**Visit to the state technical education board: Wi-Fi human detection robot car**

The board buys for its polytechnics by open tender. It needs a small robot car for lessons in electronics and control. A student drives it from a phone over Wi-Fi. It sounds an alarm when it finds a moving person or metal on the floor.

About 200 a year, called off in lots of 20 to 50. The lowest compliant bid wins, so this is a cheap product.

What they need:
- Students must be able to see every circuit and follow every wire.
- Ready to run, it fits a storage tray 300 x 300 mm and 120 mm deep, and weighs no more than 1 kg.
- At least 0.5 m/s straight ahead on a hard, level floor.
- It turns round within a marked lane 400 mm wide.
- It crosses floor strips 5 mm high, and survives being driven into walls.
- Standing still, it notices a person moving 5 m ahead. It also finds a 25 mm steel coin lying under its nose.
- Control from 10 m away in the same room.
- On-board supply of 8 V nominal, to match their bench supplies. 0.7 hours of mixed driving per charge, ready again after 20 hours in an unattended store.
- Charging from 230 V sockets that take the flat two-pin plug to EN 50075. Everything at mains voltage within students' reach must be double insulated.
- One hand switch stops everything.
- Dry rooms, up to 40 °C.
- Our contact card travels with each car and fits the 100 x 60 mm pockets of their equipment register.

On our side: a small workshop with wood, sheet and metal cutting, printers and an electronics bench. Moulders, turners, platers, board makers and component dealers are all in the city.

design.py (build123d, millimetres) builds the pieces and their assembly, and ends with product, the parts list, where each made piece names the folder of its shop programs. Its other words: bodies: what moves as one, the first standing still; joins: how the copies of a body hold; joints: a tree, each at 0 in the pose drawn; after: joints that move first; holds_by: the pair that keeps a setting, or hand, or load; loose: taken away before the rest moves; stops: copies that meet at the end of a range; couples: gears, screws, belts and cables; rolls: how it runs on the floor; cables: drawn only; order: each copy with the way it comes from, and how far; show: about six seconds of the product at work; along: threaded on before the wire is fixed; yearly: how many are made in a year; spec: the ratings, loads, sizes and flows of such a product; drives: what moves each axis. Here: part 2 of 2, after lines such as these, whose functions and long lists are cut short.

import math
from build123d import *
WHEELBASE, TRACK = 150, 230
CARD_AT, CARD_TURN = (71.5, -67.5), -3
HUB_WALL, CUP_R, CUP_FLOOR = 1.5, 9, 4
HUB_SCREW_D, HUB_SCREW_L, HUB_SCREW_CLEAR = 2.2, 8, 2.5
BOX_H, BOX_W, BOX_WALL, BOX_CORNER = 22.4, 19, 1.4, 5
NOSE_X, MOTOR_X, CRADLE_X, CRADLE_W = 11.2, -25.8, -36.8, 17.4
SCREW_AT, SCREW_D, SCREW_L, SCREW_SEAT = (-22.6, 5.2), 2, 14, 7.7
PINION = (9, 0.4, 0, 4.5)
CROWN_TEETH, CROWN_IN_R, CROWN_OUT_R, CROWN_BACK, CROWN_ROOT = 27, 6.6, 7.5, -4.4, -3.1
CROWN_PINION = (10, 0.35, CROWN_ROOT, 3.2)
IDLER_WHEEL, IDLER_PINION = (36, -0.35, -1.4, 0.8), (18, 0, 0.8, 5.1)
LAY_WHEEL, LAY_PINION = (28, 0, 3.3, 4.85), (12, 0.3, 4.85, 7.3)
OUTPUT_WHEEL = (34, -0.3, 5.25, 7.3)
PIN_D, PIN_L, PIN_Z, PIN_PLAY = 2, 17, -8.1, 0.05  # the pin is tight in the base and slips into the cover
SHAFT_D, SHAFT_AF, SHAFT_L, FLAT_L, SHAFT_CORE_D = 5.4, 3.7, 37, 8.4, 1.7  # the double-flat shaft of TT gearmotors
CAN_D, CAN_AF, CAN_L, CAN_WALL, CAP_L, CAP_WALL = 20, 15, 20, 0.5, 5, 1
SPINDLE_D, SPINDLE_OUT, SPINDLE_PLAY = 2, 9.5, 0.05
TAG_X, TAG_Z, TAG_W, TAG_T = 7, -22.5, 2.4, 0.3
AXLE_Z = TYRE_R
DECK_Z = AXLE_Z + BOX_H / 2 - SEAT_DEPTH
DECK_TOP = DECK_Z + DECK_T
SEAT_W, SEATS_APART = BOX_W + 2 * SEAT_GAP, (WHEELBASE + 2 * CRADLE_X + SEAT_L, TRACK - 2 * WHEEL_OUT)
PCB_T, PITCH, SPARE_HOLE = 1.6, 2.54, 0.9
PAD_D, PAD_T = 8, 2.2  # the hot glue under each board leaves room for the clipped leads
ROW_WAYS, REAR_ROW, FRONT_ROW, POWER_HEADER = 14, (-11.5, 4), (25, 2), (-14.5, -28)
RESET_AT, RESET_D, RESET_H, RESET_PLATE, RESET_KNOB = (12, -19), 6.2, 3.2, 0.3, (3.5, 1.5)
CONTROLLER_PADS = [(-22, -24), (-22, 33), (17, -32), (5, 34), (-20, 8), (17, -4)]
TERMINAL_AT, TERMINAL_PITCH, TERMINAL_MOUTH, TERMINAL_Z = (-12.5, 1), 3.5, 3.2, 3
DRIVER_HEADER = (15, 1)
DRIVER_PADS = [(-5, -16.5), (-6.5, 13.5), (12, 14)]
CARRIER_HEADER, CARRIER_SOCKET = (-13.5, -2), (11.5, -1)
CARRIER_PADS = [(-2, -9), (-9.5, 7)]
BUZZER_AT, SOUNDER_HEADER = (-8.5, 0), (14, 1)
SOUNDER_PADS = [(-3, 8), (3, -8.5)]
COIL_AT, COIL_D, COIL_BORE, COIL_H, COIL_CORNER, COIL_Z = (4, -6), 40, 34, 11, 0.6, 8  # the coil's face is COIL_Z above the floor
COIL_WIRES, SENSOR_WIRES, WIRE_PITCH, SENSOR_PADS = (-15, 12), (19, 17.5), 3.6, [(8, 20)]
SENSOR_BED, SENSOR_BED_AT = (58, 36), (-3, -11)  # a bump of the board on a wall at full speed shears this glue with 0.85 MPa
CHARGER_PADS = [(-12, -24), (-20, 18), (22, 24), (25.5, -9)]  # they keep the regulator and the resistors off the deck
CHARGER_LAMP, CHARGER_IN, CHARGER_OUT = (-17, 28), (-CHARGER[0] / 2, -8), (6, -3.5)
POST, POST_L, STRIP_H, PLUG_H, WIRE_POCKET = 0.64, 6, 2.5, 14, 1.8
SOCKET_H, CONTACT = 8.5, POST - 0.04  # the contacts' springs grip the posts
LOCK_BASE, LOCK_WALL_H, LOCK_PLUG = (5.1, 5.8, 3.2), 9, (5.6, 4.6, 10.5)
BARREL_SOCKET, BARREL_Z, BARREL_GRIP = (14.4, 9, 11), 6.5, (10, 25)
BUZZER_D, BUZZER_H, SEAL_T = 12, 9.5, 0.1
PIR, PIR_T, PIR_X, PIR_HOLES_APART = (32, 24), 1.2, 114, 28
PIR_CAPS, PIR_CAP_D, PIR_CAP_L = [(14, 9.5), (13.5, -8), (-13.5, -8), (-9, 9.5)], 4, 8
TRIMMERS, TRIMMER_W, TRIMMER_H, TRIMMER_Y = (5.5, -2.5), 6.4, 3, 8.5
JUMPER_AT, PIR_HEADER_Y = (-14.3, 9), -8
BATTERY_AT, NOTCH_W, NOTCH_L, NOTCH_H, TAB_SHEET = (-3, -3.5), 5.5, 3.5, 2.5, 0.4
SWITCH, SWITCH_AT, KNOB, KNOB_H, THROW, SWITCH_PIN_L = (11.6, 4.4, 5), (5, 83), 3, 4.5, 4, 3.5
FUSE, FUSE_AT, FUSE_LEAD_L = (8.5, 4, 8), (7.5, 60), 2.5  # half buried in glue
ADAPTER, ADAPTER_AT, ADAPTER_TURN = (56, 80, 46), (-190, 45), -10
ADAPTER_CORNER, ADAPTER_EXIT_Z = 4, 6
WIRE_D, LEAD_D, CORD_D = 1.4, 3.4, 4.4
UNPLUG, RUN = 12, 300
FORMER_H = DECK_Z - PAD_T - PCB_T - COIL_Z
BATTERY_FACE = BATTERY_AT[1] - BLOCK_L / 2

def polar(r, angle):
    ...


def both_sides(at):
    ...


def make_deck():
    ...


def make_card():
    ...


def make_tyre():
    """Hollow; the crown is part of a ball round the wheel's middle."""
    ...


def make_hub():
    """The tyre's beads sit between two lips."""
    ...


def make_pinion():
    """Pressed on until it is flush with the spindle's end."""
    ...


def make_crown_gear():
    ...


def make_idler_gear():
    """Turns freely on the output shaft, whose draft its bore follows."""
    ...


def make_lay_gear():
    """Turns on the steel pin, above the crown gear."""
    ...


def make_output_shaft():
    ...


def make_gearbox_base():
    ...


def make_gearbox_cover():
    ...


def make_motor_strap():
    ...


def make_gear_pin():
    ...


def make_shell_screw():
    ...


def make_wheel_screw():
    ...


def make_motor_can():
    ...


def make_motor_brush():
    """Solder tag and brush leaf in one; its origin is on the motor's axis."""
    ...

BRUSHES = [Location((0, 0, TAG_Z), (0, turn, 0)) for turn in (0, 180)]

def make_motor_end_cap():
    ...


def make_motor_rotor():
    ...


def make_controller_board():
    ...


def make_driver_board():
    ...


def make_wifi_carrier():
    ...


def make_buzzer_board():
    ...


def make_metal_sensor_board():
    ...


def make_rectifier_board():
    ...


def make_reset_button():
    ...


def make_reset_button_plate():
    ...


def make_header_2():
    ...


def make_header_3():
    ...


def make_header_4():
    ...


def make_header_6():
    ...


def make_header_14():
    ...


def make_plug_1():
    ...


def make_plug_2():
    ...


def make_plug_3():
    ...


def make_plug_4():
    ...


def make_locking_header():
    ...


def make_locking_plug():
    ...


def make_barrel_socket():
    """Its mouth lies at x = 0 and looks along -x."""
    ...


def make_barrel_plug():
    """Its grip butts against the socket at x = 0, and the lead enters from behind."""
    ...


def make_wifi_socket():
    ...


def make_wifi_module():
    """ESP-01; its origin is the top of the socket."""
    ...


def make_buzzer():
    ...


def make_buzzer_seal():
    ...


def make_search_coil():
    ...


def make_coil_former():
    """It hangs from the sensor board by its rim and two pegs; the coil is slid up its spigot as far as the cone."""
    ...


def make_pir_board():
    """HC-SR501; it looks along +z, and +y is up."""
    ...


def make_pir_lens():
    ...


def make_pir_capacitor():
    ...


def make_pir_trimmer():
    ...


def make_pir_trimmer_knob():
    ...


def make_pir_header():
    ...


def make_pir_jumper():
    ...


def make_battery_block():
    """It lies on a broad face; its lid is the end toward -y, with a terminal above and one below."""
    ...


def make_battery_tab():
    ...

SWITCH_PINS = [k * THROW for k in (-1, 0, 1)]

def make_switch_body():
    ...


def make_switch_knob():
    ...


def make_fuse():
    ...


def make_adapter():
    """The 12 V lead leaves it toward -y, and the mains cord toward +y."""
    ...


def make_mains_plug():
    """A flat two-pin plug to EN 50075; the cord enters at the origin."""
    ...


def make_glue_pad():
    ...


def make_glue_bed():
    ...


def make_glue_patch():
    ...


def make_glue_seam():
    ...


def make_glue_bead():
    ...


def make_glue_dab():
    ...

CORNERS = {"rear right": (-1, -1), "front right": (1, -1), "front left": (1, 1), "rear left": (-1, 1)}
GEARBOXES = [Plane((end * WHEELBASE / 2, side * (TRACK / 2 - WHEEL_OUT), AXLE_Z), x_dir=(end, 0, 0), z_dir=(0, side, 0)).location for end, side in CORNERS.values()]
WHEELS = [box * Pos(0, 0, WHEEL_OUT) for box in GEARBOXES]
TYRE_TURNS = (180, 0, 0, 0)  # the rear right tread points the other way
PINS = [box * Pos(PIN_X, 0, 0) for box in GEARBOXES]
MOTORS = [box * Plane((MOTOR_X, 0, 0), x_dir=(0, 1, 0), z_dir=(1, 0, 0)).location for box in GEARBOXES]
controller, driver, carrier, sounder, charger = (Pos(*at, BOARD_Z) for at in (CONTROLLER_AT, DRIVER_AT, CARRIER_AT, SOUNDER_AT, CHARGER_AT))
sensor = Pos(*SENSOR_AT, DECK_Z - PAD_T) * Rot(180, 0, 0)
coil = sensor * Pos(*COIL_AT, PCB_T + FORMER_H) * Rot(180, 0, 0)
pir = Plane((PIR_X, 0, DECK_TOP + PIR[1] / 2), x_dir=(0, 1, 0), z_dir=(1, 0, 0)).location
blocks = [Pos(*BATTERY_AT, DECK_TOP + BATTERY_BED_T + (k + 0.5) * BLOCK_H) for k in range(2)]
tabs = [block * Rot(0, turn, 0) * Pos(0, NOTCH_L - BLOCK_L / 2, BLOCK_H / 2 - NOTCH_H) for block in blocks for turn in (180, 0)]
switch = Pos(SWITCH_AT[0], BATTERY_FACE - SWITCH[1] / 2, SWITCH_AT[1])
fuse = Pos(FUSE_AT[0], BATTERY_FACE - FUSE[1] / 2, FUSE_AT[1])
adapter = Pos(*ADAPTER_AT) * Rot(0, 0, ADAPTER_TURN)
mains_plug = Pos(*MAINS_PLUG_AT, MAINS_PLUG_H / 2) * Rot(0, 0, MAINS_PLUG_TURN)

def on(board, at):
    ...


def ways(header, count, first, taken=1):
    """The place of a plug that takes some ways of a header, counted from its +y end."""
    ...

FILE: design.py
rear_row, front_row, power_header = (on(controller, at) for at in (REAR_ROW, FRONT_ROW, POWER_HEADER))
driver_header, carrier_header, sounder_header = on(driver, DRIVER_HEADER), on(carrier, CARRIER_HEADER), on(sounder, SOUNDER_HEADER)
pir_header = pir * Pos(0, PIR_HEADER_Y, -PIR_T) * Rot(180, 0, 90)
charger_in, charger_out = on(charger, CHARGER_IN), on(charger, CHARGER_OUT) * Rot(0, 0, -90)
barrel_plug = charger_in * Pos(0, 0, BARREL_Z)
trimmers = [pir * Pos(x, TRIMMER_Y, -PIR_T - TRIMMER_W / 2) * Rot(-90, 0, 0) for x in TRIMMERS]

# each plug: its ways, its place and the header that it sits on
PLUGS = {"buzzer signal": (1, ways(rear_row, ROW_WAYS, 9), "Header 14-1"),
         "buzzer supply": (2, ways(rear_row, ROW_WAYS, 0, 2), "Header 14-1"),
         "link out": (2, ways(rear_row, ROW_WAYS, 10, 2), "Header 14-1"),
         "link in": (2, ways(front_row, ROW_WAYS, 0, 2), "Header 14-2"),
         "5 V in": (2, power_header, "Header 2-1"),
         "5 V out": (2, ways(driver_header, 6, 0, 2), "Header 6-1"),
         "PIR in": (3, ways(rear_row, ROW_WAYS, 2, 3), "Header 14-1"),
         "PIR": (3, pir_header, "PIR header-1"),
         "metal in": (3, ways(front_row, ROW_WAYS, 11, 3), "Header 14-2"),
         "serial": (4, ways(rear_row, ROW_WAYS, 5, 4), "Header 14-1"),
         "Wi-Fi": (4, carrier_header, "Header 4-1"),
         "motors out": (4, ways(front_row, ROW_WAYS, 2, 4), "Header 14-2"),
         "motors in": (4, ways(driver_header, 6, 2, 4), "Header 6-1")}


def plug_places(count):
    return [place for n, place, _ in PLUGS.values() if n == count]


def beside(header, side, along=0):
    return header * Pos(side * STRIP_H / 2, along) * Rot(0, 0, 90 - side * 90)


def on_battery(x, z, way):
    return Plane((x, BATTERY_FACE, z), x_dir=way, z_dir=(0, -1, 0)).location


# each lump of glue: its place, and the two things that it holds together
PADS = [(board * Pos(*at, -PAD_T), "Deck-1", name) for board, places, name in (
    (controller, CONTROLLER_PADS, "Controller board-1"), (driver, DRIVER_PADS, "Driver board-1"), (carrier, CARRIER_PADS, "Wifi carrier-1"),
    (sounder, SOUNDER_PADS, "Buzzer board-1"), (sensor, SENSOR_PADS, "Metal sensor board-1"),
    (charger, CHARGER_PADS, "Rectifier board-1")) for at in places]
BEDS = [(Pos(*BATTERY_AT, DECK_TOP), "Deck-1", "Battery block-1")]
PATCHES = [(sensor * Pos(*SENSOR_BED_AT, -PAD_T), "Deck-1", "Metal sensor board-1")]
SEAMS = [(beside(rear_row, -1, 6), "Controller board-1", "Header 14-1")]
BEADS = [(beside(front_row, 1, 9.5), "Controller board-1", "Header 14-2"), (beside(front_row, 1, -9.5), "Controller board-1", "Header 14-2"),
         (beside(driver_header, 1, -1), "Driver board-1", "Header 6-1"),
         (on_battery(FUSE_AT[0] - FUSE[0] / 2, FUSE_AT[1] + 2, (-1, 0, 0)), "Battery block-1", "Fuse-1"),
         *[(Plane((end * (WHEELBASE / 2 + MOTOR_X / 2), side * (SEATS_APART[1] - BOX_W) / 2, DECK_Z), x_dir=(0, -side, 0), z_dir=(0, 0, -1)).location, "Deck-1", f"Gearbox base-{k + 1}")
           for k, (end, side) in enumerate(CORNERS.values())]]
DABS = [(beside(carrier_header, 1, 4), "Wifi carrier-1", "Header 4-1"), (beside(carrier_header, -1, -4), "Wifi carrier-1", "Header 4-1"),
        (beside(sounder_header, 1, -4), "Buzzer board-1", "Header 3-1"),
        *[(on_battery(SWITCH_AT[0] + way * SWITCH[0] / 2, SWITCH_AT[1] + SWITCH[2] / 2, (way, 0, 0)), "Battery block-2", "Switch body-1") for way in (-1, 1)],
        (on_battery(FUSE_AT[0] + 0.5, FUSE_AT[1], (0, 0, -1)), "Battery block-1", "Fuse-1"),
        *[(Pos(PIR_X - PIR_T, way * 8.2, DECK_TOP) * Rot(0, 0, 180), "Deck-1", "PIR board-1") for way in (-1, 1)]]
GLUE = {"Glue pad": PADS, "Glue seam": SEAMS, "Glue bead": BEADS, "Glue dab": DABS, "Glue bed": BEDS, "Glue patch": PATCHES}

# ---------------------------------------------------------------- wiring

COLOURS = {"red": "#d8342a", "orange": "#f08a30", "yellow": "#e0b010", "green": "#108a5a", "blue": "#2a5cb0", "purple": "#7a5aa0",
           "brown": "#7a5238", "white": "#e2dcd6", "grey": "#bdb4ae", "black": "#18181a", "copper": "#b8683c"}


def spot(place, x=0, y=0, z=0):
    return (place * Pos(x, y, z)).position


def headings(points):
    steps = [(b - a).normalized() for a, b in zip(points, points[1:])]
    return [steps[0], *[(a + b).normalized() for a, b in zip(steps, steps[1:])], steps[-1]]


def wire(colour, start, path, end, d=WIRE_D, body="frame", on_plug=0):
    """start and end each run from the terminal outward, and the wire keeps straight along them; its first on_plug points go with the charging plug."""
    points = [Vector(p) for p in (*start, *path, *end[::-1])]
    way = headings(points)
    way[len(start) - 1], way[-len(end)] = way[0], way[-1]
    return {"d": d, "finish": COLOURS[colour] + " plastic",
            "through": [["charging plug" if k < on_plug else body, [round(v, 2) for v in p], [round(v, 3) for v in w]] for k, (p, w) in enumerate(zip(points, way))]}


def ribbon(colours, starts, path, ends):
    """Wires side by side, named from left to right as the path runs."""
    colours, path = colours.split(), [Vector(p) for p in path]
    way = headings([starts[0][-1], *path, ends[0][-1]])[1:-1]
    across = [w.cross(Vector(0, 0, 1)).normalized() * WIRE_D for w in way]
    return [wire(colour, starts[k], [p + a * (k - (len(colours) - 1) / 2) for p, a in zip(path, across)], ends[k]) for k, colour in enumerate(colours)]


def posts(place, count, low, high):
    return [[spot(ways(place, count, k), z=z) for z in (low, high)] for k in range(count)]


def crimps(name):
    count, place, _ = PLUGS[name]
    return posts(place, count, STRIP_H + POST_L, STRIP_H + PLUG_H + 0.5)


def lock_crimps(place):
    top = LOCK_BASE[2] + LOCK_PLUG[2]
    return [[spot(place, x, 0, z) for z in (LOCK_BASE[2] + POST_L, top + 0.5)] for x in (-PITCH / 2, PITCH / 2)]


def terminal(k):
    return [spot(on(driver, TERMINAL_AT), x, (2.5 - k) * TERMINAL_PITCH, TERMINAL_Z) for x in (-TERMINAL_MOUTH, -TERMINAL_MOUTH - 2.5)]


def motor_tag(motor, pole):
    return [spot(MOTORS[motor], pole * TAG_X, -CAN_AF / 2 - out, TAG_Z) for out in (TAG_T, 2)]


def adapter_exit(way):
    return [spot(adapter, 0, way * (ADAPTER[1] / 2 + out), ADAPTER_EXIT_Z) for out in (-5, 3)]


def switch_pin(k):
    return [spot(switch, SWITCH_PINS[k], -out, 1 - SWITCH_PIN_L) for out in (0.2, 1.5)]


def fuse_lead(way):
    return [spot(fuse, way * PITCH, 0, FUSE[2] + FUSE_LEAD_L + z) for z in (0, 1)]


def battery_tab(k, x=0):
    return [spot(tabs[k], x, -y, TAB_SHEET + WIRE_D / 2) for y in (NOTCH_L - 1, NOTCH_L + 1)]


sounder_posts = posts(sounder_header, 3, STRIP_H + POST_L, STRIP_H + POST_L + 1)
sensor_pads = [[spot(sensor, SENSOR_WIRES[0] + x, SENSOR_WIRES[1] + k * WIRE_PITCH, -0.9) for x in (0, 4.5)] for k in (-1, 0, 1)]

HARNESS = [
    # controller to Wi-Fi carrier, driver inputs, 5 V, buzzer, PIR and metal sensor
    *ribbon("blue green yellow orange", crimps("Wi-Fi")[::-1],
            [(-53, 32, 76), (-61, 21, 76), (-70, 15, 76), (-77, 4, 76), (-70, -9, 74), (-55, -19, 70), (-40, -34, 67), (-29, -55, 66), (-19, -63, 66), (-7, -59, 70),
             (12, -47, 76), (31, -38, 81), (43, -29, 85), (46, -16, 86), (46, -3, 81)], crimps("serial")),
    *ribbon("blue green yellow orange", crimps("motors in"),
            [(-66, -4, 76), (-60, -12, 75), (-54, -29, 72), (-44, -43, 74), (-26, -49, 78), (-4, -46, 84), (21, -38, 89), (43, -24, 94), (59, -8, 97), (71, 9, 95), (79, 13, 82)],
            crimps("motors out")),
    *ribbon("white grey", crimps("5 V out"),
            [(-66, 7, 76), (-57, 1, 72), (-41, -17, 63), (-23, -42, 64), (-9, -64, 76), (8, -74, 80), (35, -78, 84), (62, -77, 86), (76, -69, 87), (71, -56, 87), (57, -44, 85), (46, -34, 80)],
            crimps("5 V in")),
    *ribbon("red brown", sounder_posts[1:],
            [(-12, -66, 69), (-17, -77, 67), (-12, -88, 68), (2, -87, 71), (21, -74, 74), (34, -54, 78), (41, -30, 81), (50, -8, 89), (62, 10, 92), (68, 24, 95), (62, 35, 96), (50, 38, 95),
             (41, 32, 88), (42, 23, 78)], crimps("buzzer supply")),
    wire("blue", sounder_posts[0], [(0, -52, 68), (16, -44, 67), (35, -37, 71), (47, -31, 75), (51, -20, 79), (49, -7, 78)], crimps("buzzer signal")[0]),
    # the HC-SR501's posts are ground (green, on its jumper's side), output (blue) and 5 V (purple)
    *ribbon("green blue purple", crimps("PIR"),
            [(86, -1, 62), (82, -3, 72), (68, -2, 77), (57, 8, 80), (55, 22, 86), (52, 35, 92), (41, 35, 90), (41, 24, 83), (45, 16, 76)], crimps("PIR in")),
    wire("purple", crimps("link out")[0], [(50, 2, 76), (56, 12, 78), (59, 21, 84), (66, 27, 87), (76, 24, 81)], crimps("link in")[0]),
    wire("green", crimps("link out")[1], [(53, -2, 76), (63, 9, 78), (65, 18, 86), (72, 26, 89), (80, 22, 81)], crimps("link in")[1]),
    *ribbon("black brown red", crimps("metal in"), [(87, -16, 78), (96, -19, 80), (107, -24, 78), (118, -27, 66), (126, -28, 57), (129, -27.5, 48)], sensor_pads),
    *[wire("copper", [spot(sensor, COIL_WIRES[0], COIL_WIRES[1] + way * WIRE_PITCH / 2, PCB_T + z) for z in (0, FORMER_H - 2 * COIL_H)], [],
           [spot(coil, *polar(COIL_D / 2 + out, math.radians(225 + 5 * way)), z) for out, z in ((0, COIL_H - 2), (1, COIL_H))], 0.4) for way in (-1, 1)],
    # battery, fuse, switch and driver
    wire("white", [spot(tabs[1], 0, -NOTCH_L + 0.5, TAB_SHEET)], [], [spot(tabs[2], 0, -NOTCH_L + 0.5, TAB_SHEET)]),
    wire("white", battery_tab(3), [(3, -41, 95), (12, -38, 93), (17, -37, 85), (12, -36.5, 76)], fuse_lead(1), 1),
    wire("white", fuse_lead(-1), [], [spot(switch, SWITCH_PINS[1], 0, -SWITCH_PIN_L - z) for z in (0, 1)], 1),
    wire("red", terminal(4), [(-112, -6, 59), (-104, -11, 67), (-89, -16, 73), (-63, -19, 80), (-43, -27, 77), (-29, -35, 73), (-14, -41, 72), (-1, -46, 76), (6, -44, 79)], switch_pin(2)),
    wire("orange", terminal(5), [(-112, -10, 60), (-104, -15, 67), (-89, -17.5, 73), (-63, -20.5, 80), (-43, -28.5, 77), (-29, -36, 69), (-18, -40, 58), (-8, -42, 52)], battery_tab(0, -1)),
    # driver to the left motors and to the right motors; each pair is in parallel
    wire("black", terminal(0), [(-124, 14, 53), (-136, 23, 47), (-134, 31, 40), (-122, 34, 38), (-60, 52, 36), (-32, 68, 38)], motor_tag(3, 1)),
    wire("orange", terminal(1), [(-122, 3, 55), (-132, 14, 50), (-132, 30, 43), (-122, 39, 39), (-60, 56, 32), (-32, 69, 27)], motor_tag(3, -1)),
    wire("black", terminal(2), [(-122, 5, 52), (-131, 2, 44), (-126, -5, 36), (-100, -28, 34), (-60, -52, 30), (-32, -69, 27)], motor_tag(0, 1)),
    wire("orange", terminal(3), [(-121, 2, 52), (-129, -1, 45), (-123, -7, 39), (-100, -26, 38), (-60, -50, 38), (-32, -68, 39)], motor_tag(0, -1)),
    *[wire(colour, motor_tag(rear, pole), [(x * way, side * (y + pole), AXLE_Z + side * pole * z * way) for way, x, y, z in ((-1, 19, 69, -6), (1, 19, 69, -6))], motor_tag(front, pole))
      for rear, front, side in ((0, 1, -1), (3, 2, 1)) for colour, pole in (("black", 1), ("orange", -1))],
    # charger
    wire("red", lock_crimps(charger_out)[1], [(-81, -64, 73), (-67, -58, 77), (-42, -46, 84), (-24, -40, 95), (-14, -39, 98), (-8, -46, 91), (-3, -45, 82)], switch_pin(0)),
    wire("black", lock_crimps(charger_out)[0], [(-82, -61, 74), (-67, -49, 78), (-43, -39, 80), (-27, -38, 78), (-17, -41, 69), (-9, -43, 56)], battery_tab(0, 1)),
    # the adapter's 12 V lead and its mains cord
    wire("black", [spot(barrel_plug, x - BARREL_GRIP[1]) for x in (5, -3)], [(-166, -66, 55), (-181, -54, 44), (-192, -36, 26), (-198, -16, 12)], adapter_exit(-1), LEAD_D, "charger", 4),
    wire("black", adapter_exit(1), [(-177, 109, 4.5), (-158, 136, 3), (-110, 158, 2.4), *[(x, y, CORD_D / 2) for x, y in (
        (-30, 186), (10, 194), (51, 189), (82, 178), (100, 152), (118, 134), (138, 139), (159, 163))]],
        [spot(mains_plug, x) for x in (5, -3)], CORD_D, "charger")]

if __name__ == "__main__":
    hub, tyre, base, cover, strap = make_hub(), make_tyre(), make_gearbox_base(), make_gearbox_cover(), make_motor_strap()
    pinion, crown, idler, lay, shaft = make_pinion(), make_crown_gear(), make_idler_gear(), make_lay_gear(), make_output_shaft()
    pin, screw, can, cap, brush, rotor = make_gear_pin(), make_shell_screw(), make_motor_can(), make_motor_end_cap(), make_motor_brush(), make_motor_rotor()
    row = make_header_14()
    plug_2, plug_3, plug_4 = make_plug_2(), make_plug_3(), make_plug_4()
    capacitor, trimmer, trimmer_knob = make_pir_capacitor(), make_pir_trimmer(), make_pir_trimmer_knob()
    wheel_screw = make_wheel_screw()
    block, tab, pad, bead, dab = make_battery_block(), make_battery_tab(), make_glue_pad(), make_glue_bead(), make_glue_dab()
    assembly = Compound(children=[
        Pos(0, 0, DECK_Z) * make_deck(),  # Deck-1
        Pos(*CARD_AT, DECK_TOP) * Rot(0, 0, CARD_TURN) * make_card(),  # Card-1
        *[place * hub for place in WHEELS],  # Hub
        *[place * Rot(turn, 0, 0) * tyre for place, turn in zip(WHEELS, TYRE_TURNS)],  # Tyre
        *[place * Pos(0, 0, SHAFT_L / 2 + HUB_WALL) * wheel_screw for place in GEARBOXES],  # Wheel screw
        *[place * Rot(180, 0, 0) * base for place in GEARBOXES],  # Gearbox base
        *[place * cover for place in GEARBOXES],  # Gearbox cover
        *[place * Pos(*at, SCREW_SEAT) * screw for place in GEARBOXES for at in both_sides(SCREW_AT)],  # Shell screw
        *[place * strap for place in GEARBOXES],  # Motor strap
        *[place * shaft for place in GEARBOXES],  # Output shaft
        *[place * idler for place in GEARBOXES],  # Idler gear
        *[place * lay for place in PINS],  # Lay gear
        *[place * crown for place in PINS],  # Crown gear
        *[place * Pos(0, 0, PIN_Z) * pin for place in PINS],  # Gear pin
        *[place * Pos(0, 0, SPINDLE_OUT - PINION[3]) * pinion for place in MOTORS],  # Pinion
        *[place * can for place in MOTORS],  # Motor can
        *[place * cap for place in MOTORS],  # Motor end cap
        *[place * at * brush for place in MOTORS for at in BRUSHES],  # Motor brush
        *[place * rotor for place in MOTORS],  # Motor rotor
        controller * make_controller_board(),  # Controller board-1
        driver * make_driver_board(),  # Driver board-1
        carrier * make_wifi_carrier(),  # Wifi carrier-1
        sounder * make_buzzer_board(),  # Buzzer board-1
        sensor * make_metal_sensor_board(),  # Metal sensor board-1
        charger * make_rectifier_board(),  # Rectifier board-1
        *[place * row for place in (rear_row, front_row)],  # Header 14
        driver_header * make_header_6(),  # Header 6-1
        carrier_header * make_header_4(),  # Header 4-1
        sounder_header * make_header_3(),  # Header 3-1
        pir_header * make_pir_header(),  # PIR header-1
        power_header * make_header_2(),  # Header 2-1
        plug_places(1)[0] * make_plug_1(),  # Plug 1-1
        *[place * plug_2 for place in plug_places(2)],  # Plug 2
        *[place * plug_3 for place in plug_places(3)],  # Plug 3
        *[place * plug_4 for place in plug_places(4)],  # Plug 4
        charger_out * make_locking_header(),  # Locking header-1
        charger_out * make_locking_plug(),  # Locking plug-1
        charger_in * make_barrel_socket(),  # Barrel socket-1
        barrel_plug * make_barrel_plug(),  # Barrel plug-1
        on(carrier, CARRIER_SOCKET) * make_wifi_socket(),  # Wifi socket-1
        on(carrier, CARRIER_SOCKET) * Pos(0, 0, SOCKET_H) * make_wifi_module(),  # Wifi module-1
        on(sounder, BUZZER_AT) * make_buzzer(),  # Buzzer-1
        on(sounder, BUZZER_AT) * Pos(0, 0, BUZZER_H) * make_buzzer_seal(),  # Buzzer seal-1
        on(controller, RESET_AT) * make_reset_button(),  # Reset button-1
        on(controller, RESET_AT) * Pos(0, 0, RESET_H) * make_reset_button_plate(),  # Reset button plate-1
        coil * make_coil_former(),  # Coil former-1
        coil * make_search_coil(),  # Search coil-1
        pir * make_pir_board(),  # PIR board-1
        pir * make_pir_lens(),  # PIR lens-1
        *[pir * Pos(*at, -PIR_T) * capacitor for at in PIR_CAPS],  # PIR capacitor
        *[place * trimmer for place in trimmers],  # PIR trimmer
        *[place * Pos(0, 0, TRIMMER_H) * trimmer_knob for place in trimmers],  # PIR trimmer knob
        pir * Pos(*JUMPER_AT, -PIR_T) * make_pir_jumper(),  # PIR jumper-1
        *[place * block for place in blocks],  # Battery block
        *[place * tab for place in tabs],  # Battery tab
        switch * make_switch_body(),  # Switch body-1
        switch * Pos(-THROW / 2, 0) * make_switch_knob(),  # Switch knob-1
        fuse * make_fuse(),  # Fuse-1
        adapter * make_adapter(),  # Adapter-1
        mains_plug * make_mains_plug(),  # Mains plug-1
        *[place * pad for place, *_ in PADS],  # Glue pad
        BEDS[0][0] * make_glue_bed(),  # Glue bed-1
        PATCHES[0][0] * make_glue_patch(),  # Glue patch-1
        SEAMS[0][0] * make_glue_seam(),  # Glue seam-1
        *[place * bead for place, *_ in BEADS],  # Glue bead
        *[place * dab for place, *_ in DABS],  # Glue dab
    ])

# ---------------------------------------------------------------- product

GEARMOTOR = "TT gearmotor 1:48, gearbox greased, size 130 motor, 6 V: 200 rpm free, 0.097 N m and 0.5 A at stall"
WHEEL = "wheel 66 x 26 for TT gearmotors, with its tyre fitted"
RESET_SWITCH = "tactile switch 6 mm, round, 12 V 50 mA"
PIR_UNIT = "PIR motion sensor module HC-SR501, 5 V"
BLOCK = "sealed lead-acid battery 4 V 1 Ah"
SLIDE_SWITCH = "slide switch SPDT 3 A"
ADAPTER_UNIT = "mains adapter 230 V to 12 V AC, 1 A, double-insulated, with thermal fuse, cord and lead moulded in, lead marked 12 V AC"
SOUNDER_UNIT = "self-oscillating magnetic buzzer 12 x 9.5, 5 V 30 mA"
BLACK, TAN, BLUE_BOARD = "black plastic", "#c8903c plastic", "#1f4f96 plastic"
WHITE, CREAM, YELLOW = "white plastic", "#efe9d8 plastic", "#f0c814 plastic"


def made(folder, material, finish, **more):
    return {"folder": folder, "material": material, "finish": finish, **more}

def bought(name, finish, grams, **more):
    return {"bought": name, "finish": finish, "grams": grams, **more}


def copies(name, count):
    return [f"{name}-{k + 1}" for k in range(count)]


def put(names, way=(0, 0, 1), travel=30):
    return {"put": [names] if isinstance(names, str) else list(names), "from": list(way), "travel": travel}


def glue_for(parts, way=(0, 0, 1)):
    return [put(f"{kind}-{k + 1}", way, 15) for kind, lumps in GLUE.items() for k, (_, _, part) in enumerate(lumps) if part in parts]


PLUG_COPIES = {name: f"Plug {n}-{[m for m in PLUGS if PLUGS[m][0] == n].index(name) + 1}" for name, (n, *_) in PLUGS.items()}
PIR_COPIES = ["PIR board-1", "PIR lens-1", *copies("PIR capacitor", len(PIR_CAPS)), *copies("PIR trimmer", 2), *copies("PIR trimmer knob", 2), "PIR jumper-1", "PIR header-1"]

# the parts of one gearmotor: their number, finish, material and grams
GEARMOTOR_PARTS = {"Gearbox base": (1, YELLOW, "ABS", 3.8), "Gearbox cover": (1, YELLOW, "ABS", 3.5), "Shell screw": (2, "zinc steel", "steel", 0.4),
                   "Motor strap": (1, "clear", "PET", 0.6), "Output shaft": (1, WHITE, "acetal (POM)", 1.6), "Lay gear": (1, CREAM, "PA6", 0.3),
                   "Idler gear": (1, WHITE, "acetal (POM)", 0.9), "Crown gear": (1, CREAM, "PA6", 0.4), "Gear pin": (1, "steel", "steel", 0.4),
                   "Pinion": (1, WHITE, "acetal (POM)", 0.1), "Motor can": (1, "zinc steel", "steel", 10), "Motor end cap": (1, CREAM, "PA6", 0.8),
                   "Motor brush": (2, "brass", "brass", 0.06), "Motor rotor": (1, "steel", "steel", 7)}

bodies, joints, couples, drives, joins, fit_motors, fit_wheels = {"frame": []}, [], [], [], [], [], []
for k, (corner, (end, side)) in enumerate(CORNERS.items()):
    n, out, nose, wheel = k + 1, (0, side, 0), (end, 0, 0), f"{corner} wheel"
    train = [("wheel", ["Output shaft", "Hub", "Tyre"], GEARBOXES), ("lay gear", ["Lay gear"], PINS), ("idler gear", ["Idler gear"], GEARBOXES),
             ("crown gear", ["Crown gear"], PINS), ("rotor", ["Pinion", "Motor rotor"], MOTORS)]
    ratios = [-OUTPUT_WHEEL[0] / LAY_PINION[0], -LAY_WHEEL[0] / IDLER_PINION[0], -IDLER_WHEEL[0] / CROWN_PINION[0], -side * CROWN_TEETH / PINION[0]]
    for name, parts, places in train:
        bodies[f"{corner} {name}"] = [f"{part}-{n}" for part in parts]
        joints.append({"name": f"{corner} {name}", "type": "hinge", "on": "frame", "moves": f"{corner} {name}",
                       "at": list(places[k].position), "axis": list(nose) if name == "rotor" else [0, 1, 0]})
    bodies[wheel].append(f"Wheel screw-{n}")
    for slow, fast, ratio in zip(train, train[1:], ratios):
        couples.append({"follows": f"{corner} {fast[0]}", "drive": f"{corner} {slow[0]}", "ratio": ratio, "between": [f"{fast[1][0]}-{n}", f"{slow[1][0]}-{n}"]})
    # behind the driver: 2.4 mN m x 47.6 x 0.73 = 0.083 N m at stall, 10000 rpm / 47.6 = 210 rpm; turning on the spot takes 0.028 N m
    # the two motors of a side share one bridge and cannot be run apart
    drives.append({"joint": wheel, "by": [f"Motor can-{n}", f"Motor rotor-{n}"], "rated": 0.03, "peak": 0.08, "speed": 1200, "brake": False})
    joins += [[f"Hub-{n}", f"Output shaft-{n}", "press"], *[[f"Gearbox {half}-{n}", "Deck-1", "glue"] for half in ("base", "cover")]]
    fit_motors += [put([f"{part}-{count * k + j + 1}" for part, (count, *_) in GEARMOTOR_PARTS.items() for j in range(count)], (0, 0, -1)),
                   *glue_for([f"Gearbox base-{n}"], (0, 0, -1))]
    fit_wheels += [put([f"Hub-{n}", f"Tyre-{n}"], out), put(f"Wheel screw-{n}", out)]

product = {
    "name": "Wi-Fi human detection robot car",
    "yearly": 200,
    "pieces": {
        "Deck": made("deck", "MDF", "#a67c52 MDF"),
        "Card": made("card", "card", "white card"),
        "Coil former": made("coil_former", "PETG", BLACK),
        "Controller board": made("controller_board", "FR4", TAN),
        "Wifi carrier": made("wifi_carrier", "FR4", TAN),
        "Buzzer board": made("buzzer_board", "FR4", TAN),
        "Rectifier board": made("rectifier_board", "FR4", TAN),
        "Driver board": made("driver_board", "FR4", BLUE_BOARD),
        "Metal sensor board": made("metal_sensor_board", "FR4", BLUE_BOARD),
        **{part: bought(GEARMOTOR, finish, grams, material=material, flexible=part == "Motor strap") for part, (_, finish, material, grams) in GEARMOTOR_PARTS.items()},
        "Hub": bought(WHEEL, "#14307e plastic", 11.5, material="ABS"),
        "Tyre": bought(WHEEL, "black rubber", 17, material="rubber NR"),
        "Wheel screw": {"bought": f"TAPPING {HUB_SCREW_D}x{HUB_SCREW_L}"},
        "Reset button": bought(RESET_SWITCH, BLACK, 0.2),
        "Reset button plate": bought(RESET_SWITCH, "nickel", 0.05),
        **{f"Header {n}": bought(f"pin header 1x{n}, 2.54 mm, 3 A", BLACK, round(0.07 * n, 2)) for n in (2, 3, 4, 6, ROW_WAYS)},
        **{f"Plug {n}": bought(f"crimp housing 1x{n} with contacts, 2.54 mm, 3 A", BLACK, round(0.15 * n, 2)) for n in (1, 2, 3, 4)},
        "Locking header": bought("friction-lock header 1x2, 2.54 mm, 3 A", "#dcc4a0 plastic", 0.3),
        "Locking plug": bought("keyed crimp housing 1x2 with contacts, 2.54 mm, 3 A", "#dcc4a0 plastic", 0.4),
        "Barrel socket": bought("barrel socket 5.5 x 2.1 mm for circuit boards, 24 V 2 A", BLACK, 1.5),
        "Barrel plug": bought("barrel plug 5.5 x 2.1 mm, moulded on the adapter's lead", BLACK, 3),
        "Wifi socket": bought("pin socket 2x4, 2.54 mm", BLACK, 0.6),
        "Wifi module": bought("Wi-Fi module ESP-01, 3.3 V 170 mA", "#3a3c42 plastic", 1.5),
        "Buzzer": bought(SOUNDER_UNIT, BLACK, 2),
        "Buzzer seal": bought(SOUNDER_UNIT, "white plastic", 0.02),
        "Search coil": bought("air-core coil 0.7 mH, 120 turns, 40 x 34 x 11", "copper", 17, material="copper"),
        "PIR board": bought(PIR_UNIT, "#20282a plastic", 3),
        "PIR lens": bought(PIR_UNIT, "#eeeaec plastic", 0.7),
        "PIR capacitor": bought(PIR_UNIT, BLACK, 0.25),
        "PIR trimmer": bought(PIR_UNIT, "#e6e0d4 plastic", 0.25),
        "PIR trimmer knob": bought(PIR_UNIT, "#e08a1e plastic", 0.03),
        "PIR jumper": bought(PIR_UNIT, "#e6c81e plastic", 0.2),
        "PIR header": bought(PIR_UNIT, BLACK, 0.2),
        "Battery block": bought(BLOCK, BLACK, 105),
        "Battery tab": bought(BLOCK, "copper", 0.05, material="copper"),
        "Switch body": bought(SLIDE_SWITCH, "nickel", 0.8),
        "Switch knob": bought(SLIDE_SWITCH, BLACK, 0.1),
        "Fuse": bought("radial micro fuse T 3.15 A", BLACK, 0.6),
        "Adapter": bought(ADAPTER_UNIT, BLACK, 380),
        "Mains plug": bought("flat two-pin mains plug to EN 50075, 230 V 2.5 A, moulded on the adapter's cord", BLACK, 20),
        **{kind: bought(f"hot-melt glue, {kind[5:]}", "#e4e2e0 plastic", grams, material="EVA") for kind, grams in zip(GLUE, (0.16, 1.4, 0.55, 0.1, 0.8, 4.4))}},
    "bodies": {**bodies, "switch": ["Switch knob-1"], "charging plug": ["Barrel plug-1"],
               "charger": ["Adapter-1", "Mains plug-1"]},
    "joins": [
        *joins,
        ["Card-1", "Deck-1", "rests"],
        *[[f"{kind}-{k + 1}", part, "glue"] for kind, lumps in GLUE.items() for k, (_, *parts) in enumerate(lumps) for part in parts],
        *[[part, board, "solder"] for board, parts in {
            "Controller board-1": ["Header 14-1", "Header 14-2", "Header 2-1", "Reset button-1"], "Driver board-1": ["Header 6-1"], "Wifi carrier-1": ["Header 4-1", "Wifi socket-1"],
            "Buzzer board-1": ["Header 3-1", "Buzzer-1"], "Rectifier board-1": ["Locking header-1", "Barrel socket-1"]}.items() for part in parts],
        *[[PLUG_COPIES[name], header, "press"] for name, (*_, header) in PLUGS.items()],
        ["Locking plug-1", "Locking header-1", "press"],
        ["Wifi module-1", "Wifi socket-1", "press"],
        ["Coil former-1", "Metal sensor board-1", "glue"],
        ["Search coil-1", "Coil former-1", "glue"],
        ["Battery block-2", "Battery block-1", "glue"],
        ["Buzzer seal-1", "Buzzer-1", "glue"],  # a washing label, peeled off before use
        *[[f"Battery tab-{k + 1}", f"Battery block-{k // 2 + 1}", "glue"] for k in range(4)]],  # sealed in with epoxy
    "joints": [*joints, {"name": "power switch", "type": "slide", "on": "frame", "moves": "switch", "at": list(switch.position), "axis": [1, 0, 0],
                         "range": [0, THROW], "holds_by": ["Switch knob-1", "Switch body-1"]},  # by the switch's own contact spring
               # no axes of the robot: the adapter's plug is pulled out by hand before a run, and then no wire joins the two;
               # the adapter, its lead and its cord only lie on the floor, and stay there as the robot drives off
               {"name": "unplug", "type": "slide", "on": "charger", "moves": "charging plug", "at": list(barrel_plug.position), "axis": [-1, 0, 0], "range": [0, UNPLUG], "loose": True},
               {"name": "tether", "type": "slide", "on": "frame", "moves": "charger", "at": list(adapter.position), "axis": [-1, 0, 0], "range": [0, RUN], "loose": True,
                "after": {"unplug": UNPLUG}}],
    "stops": [{"joint": "power switch", "at": at, "between": ["Switch knob-1", "Switch body-1"]} for at in (0, THROW)],
    "couples": couples,
    "drives": drives,
    "rolls": {"along": [1, 0, 0], "wheels": [[f"{corner} wheel", f"Tyre-{k + 1}"] for k, corner in enumerate(CORNERS)]},
    # 8 V: two 4 V 1 Ah blocks in series, through the 3.15 A fuse and the slide switch (white, red; return orange)
    #   to the driver's terminal, 0.8 A running and 2.1 A with all wheels stalled. The switch is the stop: it cuts the drives and the logic.
    # Motors, 12 ohms each: L293 bridge A feeds both left ones and bridge B both right ones (black, orange), with 0.07 A straight ahead, 0.35 A at
    #   rated torque and 0.85 A at a start or stall, of 1 A continuous; the controller stops a side before it reverses it. The chip loses 0.6 W straight
    #   ahead and 1.7 W in a turn, of 2 W. A blocked side opens its resettable fuse (0.5 A; on the warm board it holds 0.35 A and trips at 0.7 A),
    #   and the chip's own cut-out backs that up.
    # 5 V, 0.3 A: 78M05 on the driver, to the controller (white, grey), and from there to the Wi-Fi carrier, buzzer, PIR and metal sensor.
    # 3.3 V, 0.17 A: AMS1117 under the Wi-Fi carrier, to the ESP-01.
    # Signals: RC0 to RC3 to the driver's inputs, RC6 and RC7 to the ESP-01 (through a divider and a level shifter), RB0 from the PIR, RA0 from the metal sensor, RB1 to the buzzer.
    # Charging, 0.08 A falling to nothing at 9.2 V: 230 V (cord) to the adapter, 12 V AC (its lead and barrel plug) to the rectifier,
    #   and through a resettable fuse, 25 ohms and an LM317 to the switch's other throw (red, black).
    # There are no brakes, encoders or fans.
    "cables": HARNESS,
    "order": [
        {"group": "metal sensor", "steps": [{"put": ["Metal sensor board-1"]}, put("Coil former-1", (0, 0, -1)), put("Search coil-1", (0, 0, -1))]},
        {"group": "controller", "steps": [{"put": ["Controller board-1"]}, put(["Header 14-1", "Header 14-2", "Header 2-1"]), put(["Reset button-1", "Reset button plate-1"])]},
        {"group": "driver", "steps": [{"put": ["Driver board-1"]}, put("Header 6-1")]},
        {"group": "Wi-Fi", "steps": [{"put": ["Wifi carrier-1"]}, put(["Header 4-1", "Wifi socket-1"]), put("Wifi module-1")]},
        {"group": "buzzer", "steps": [{"put": ["Buzzer board-1"]}, put("Header 3-1"), put(["Buzzer-1", "Buzzer seal-1"])]},
        {"group": "PIR", "steps": [{"put": PIR_COPIES}, put(PLUG_COPIES["PIR"], (-1, 0, 0))]},
        {"group": "rectifier", "steps": [{"put": ["Rectifier board-1"]}, put(["Locking header-1", "Barrel socket-1"])]},
        {"put": ["Deck-1"]},
        *fit_motors,
        *glue_for(["Metal sensor board-1"], (0, 0, -1)), put("@metal sensor", (0, 0, -1)),
        *glue_for(["Controller board-1", "Driver board-1", "Wifi carrier-1", "Buzzer board-1", "Rectifier board-1", "Battery block-1"]),
        *[put(f"@{group}") for group in ("controller", "driver", "Wi-Fi", "buzzer", "rectifier", "PIR")],
        *[put([f"Battery block-{n}", f"Battery tab-{2 * n - 1}", f"Battery tab-{2 * n}"], travel=60) for n in (1, 2)],
        put("Fuse-1", (0, -1, 0), 10), put(["Switch body-1", "Switch knob-1"], (0, -1, 0), 10),
        *[put(copy) for name, copy in PLUG_COPIES.items() if name != "PIR"], put("Locking plug-1"),
        *glue_for(["Header 14-1", "Header 14-2", "Header 6-1", "Header 4-1", "Header 3-1"]),
        *glue_for(["PIR board-1"], (-1, 0, 0)), *glue_for(["Fuse-1", "Switch body-1"], (0, -1, 0)),
        *fit_wheels,
        {"put": ["Card-1"], "path": [[0, -3, 0], [0, 0, 30]]},  # its edge is tucked under the controller
        put("Adapter-1"), put("Mains plug-1"), put("Barrel plug-1", (-1, 0, 0))],
    "show": [{"move": {"unplug": UNPLUG}, "seconds": 0.6}, {"move": {"power switch": THROW}, "seconds": 0.5}, {"light": True, "seconds": 0.3},
             {"move": {"roll": RUN, "tether": RUN}, "seconds": 1.8}, {"move": {"roll": 0, "tether": 0}, "seconds": 1.8},
             {"move": {"power switch": 0}, "seconds": 0.5}, {"move": {"unplug": 0}, "seconds": 0.6}],
    # the mass is an estimate: 0.8 kg for the robot and 0.4 kg for the adapter; at 0.8 A a lead block gives 0.6 of its rated charge
    "spec": {"grams": 1200, "volts": 8, "run_hours": 0.7}}
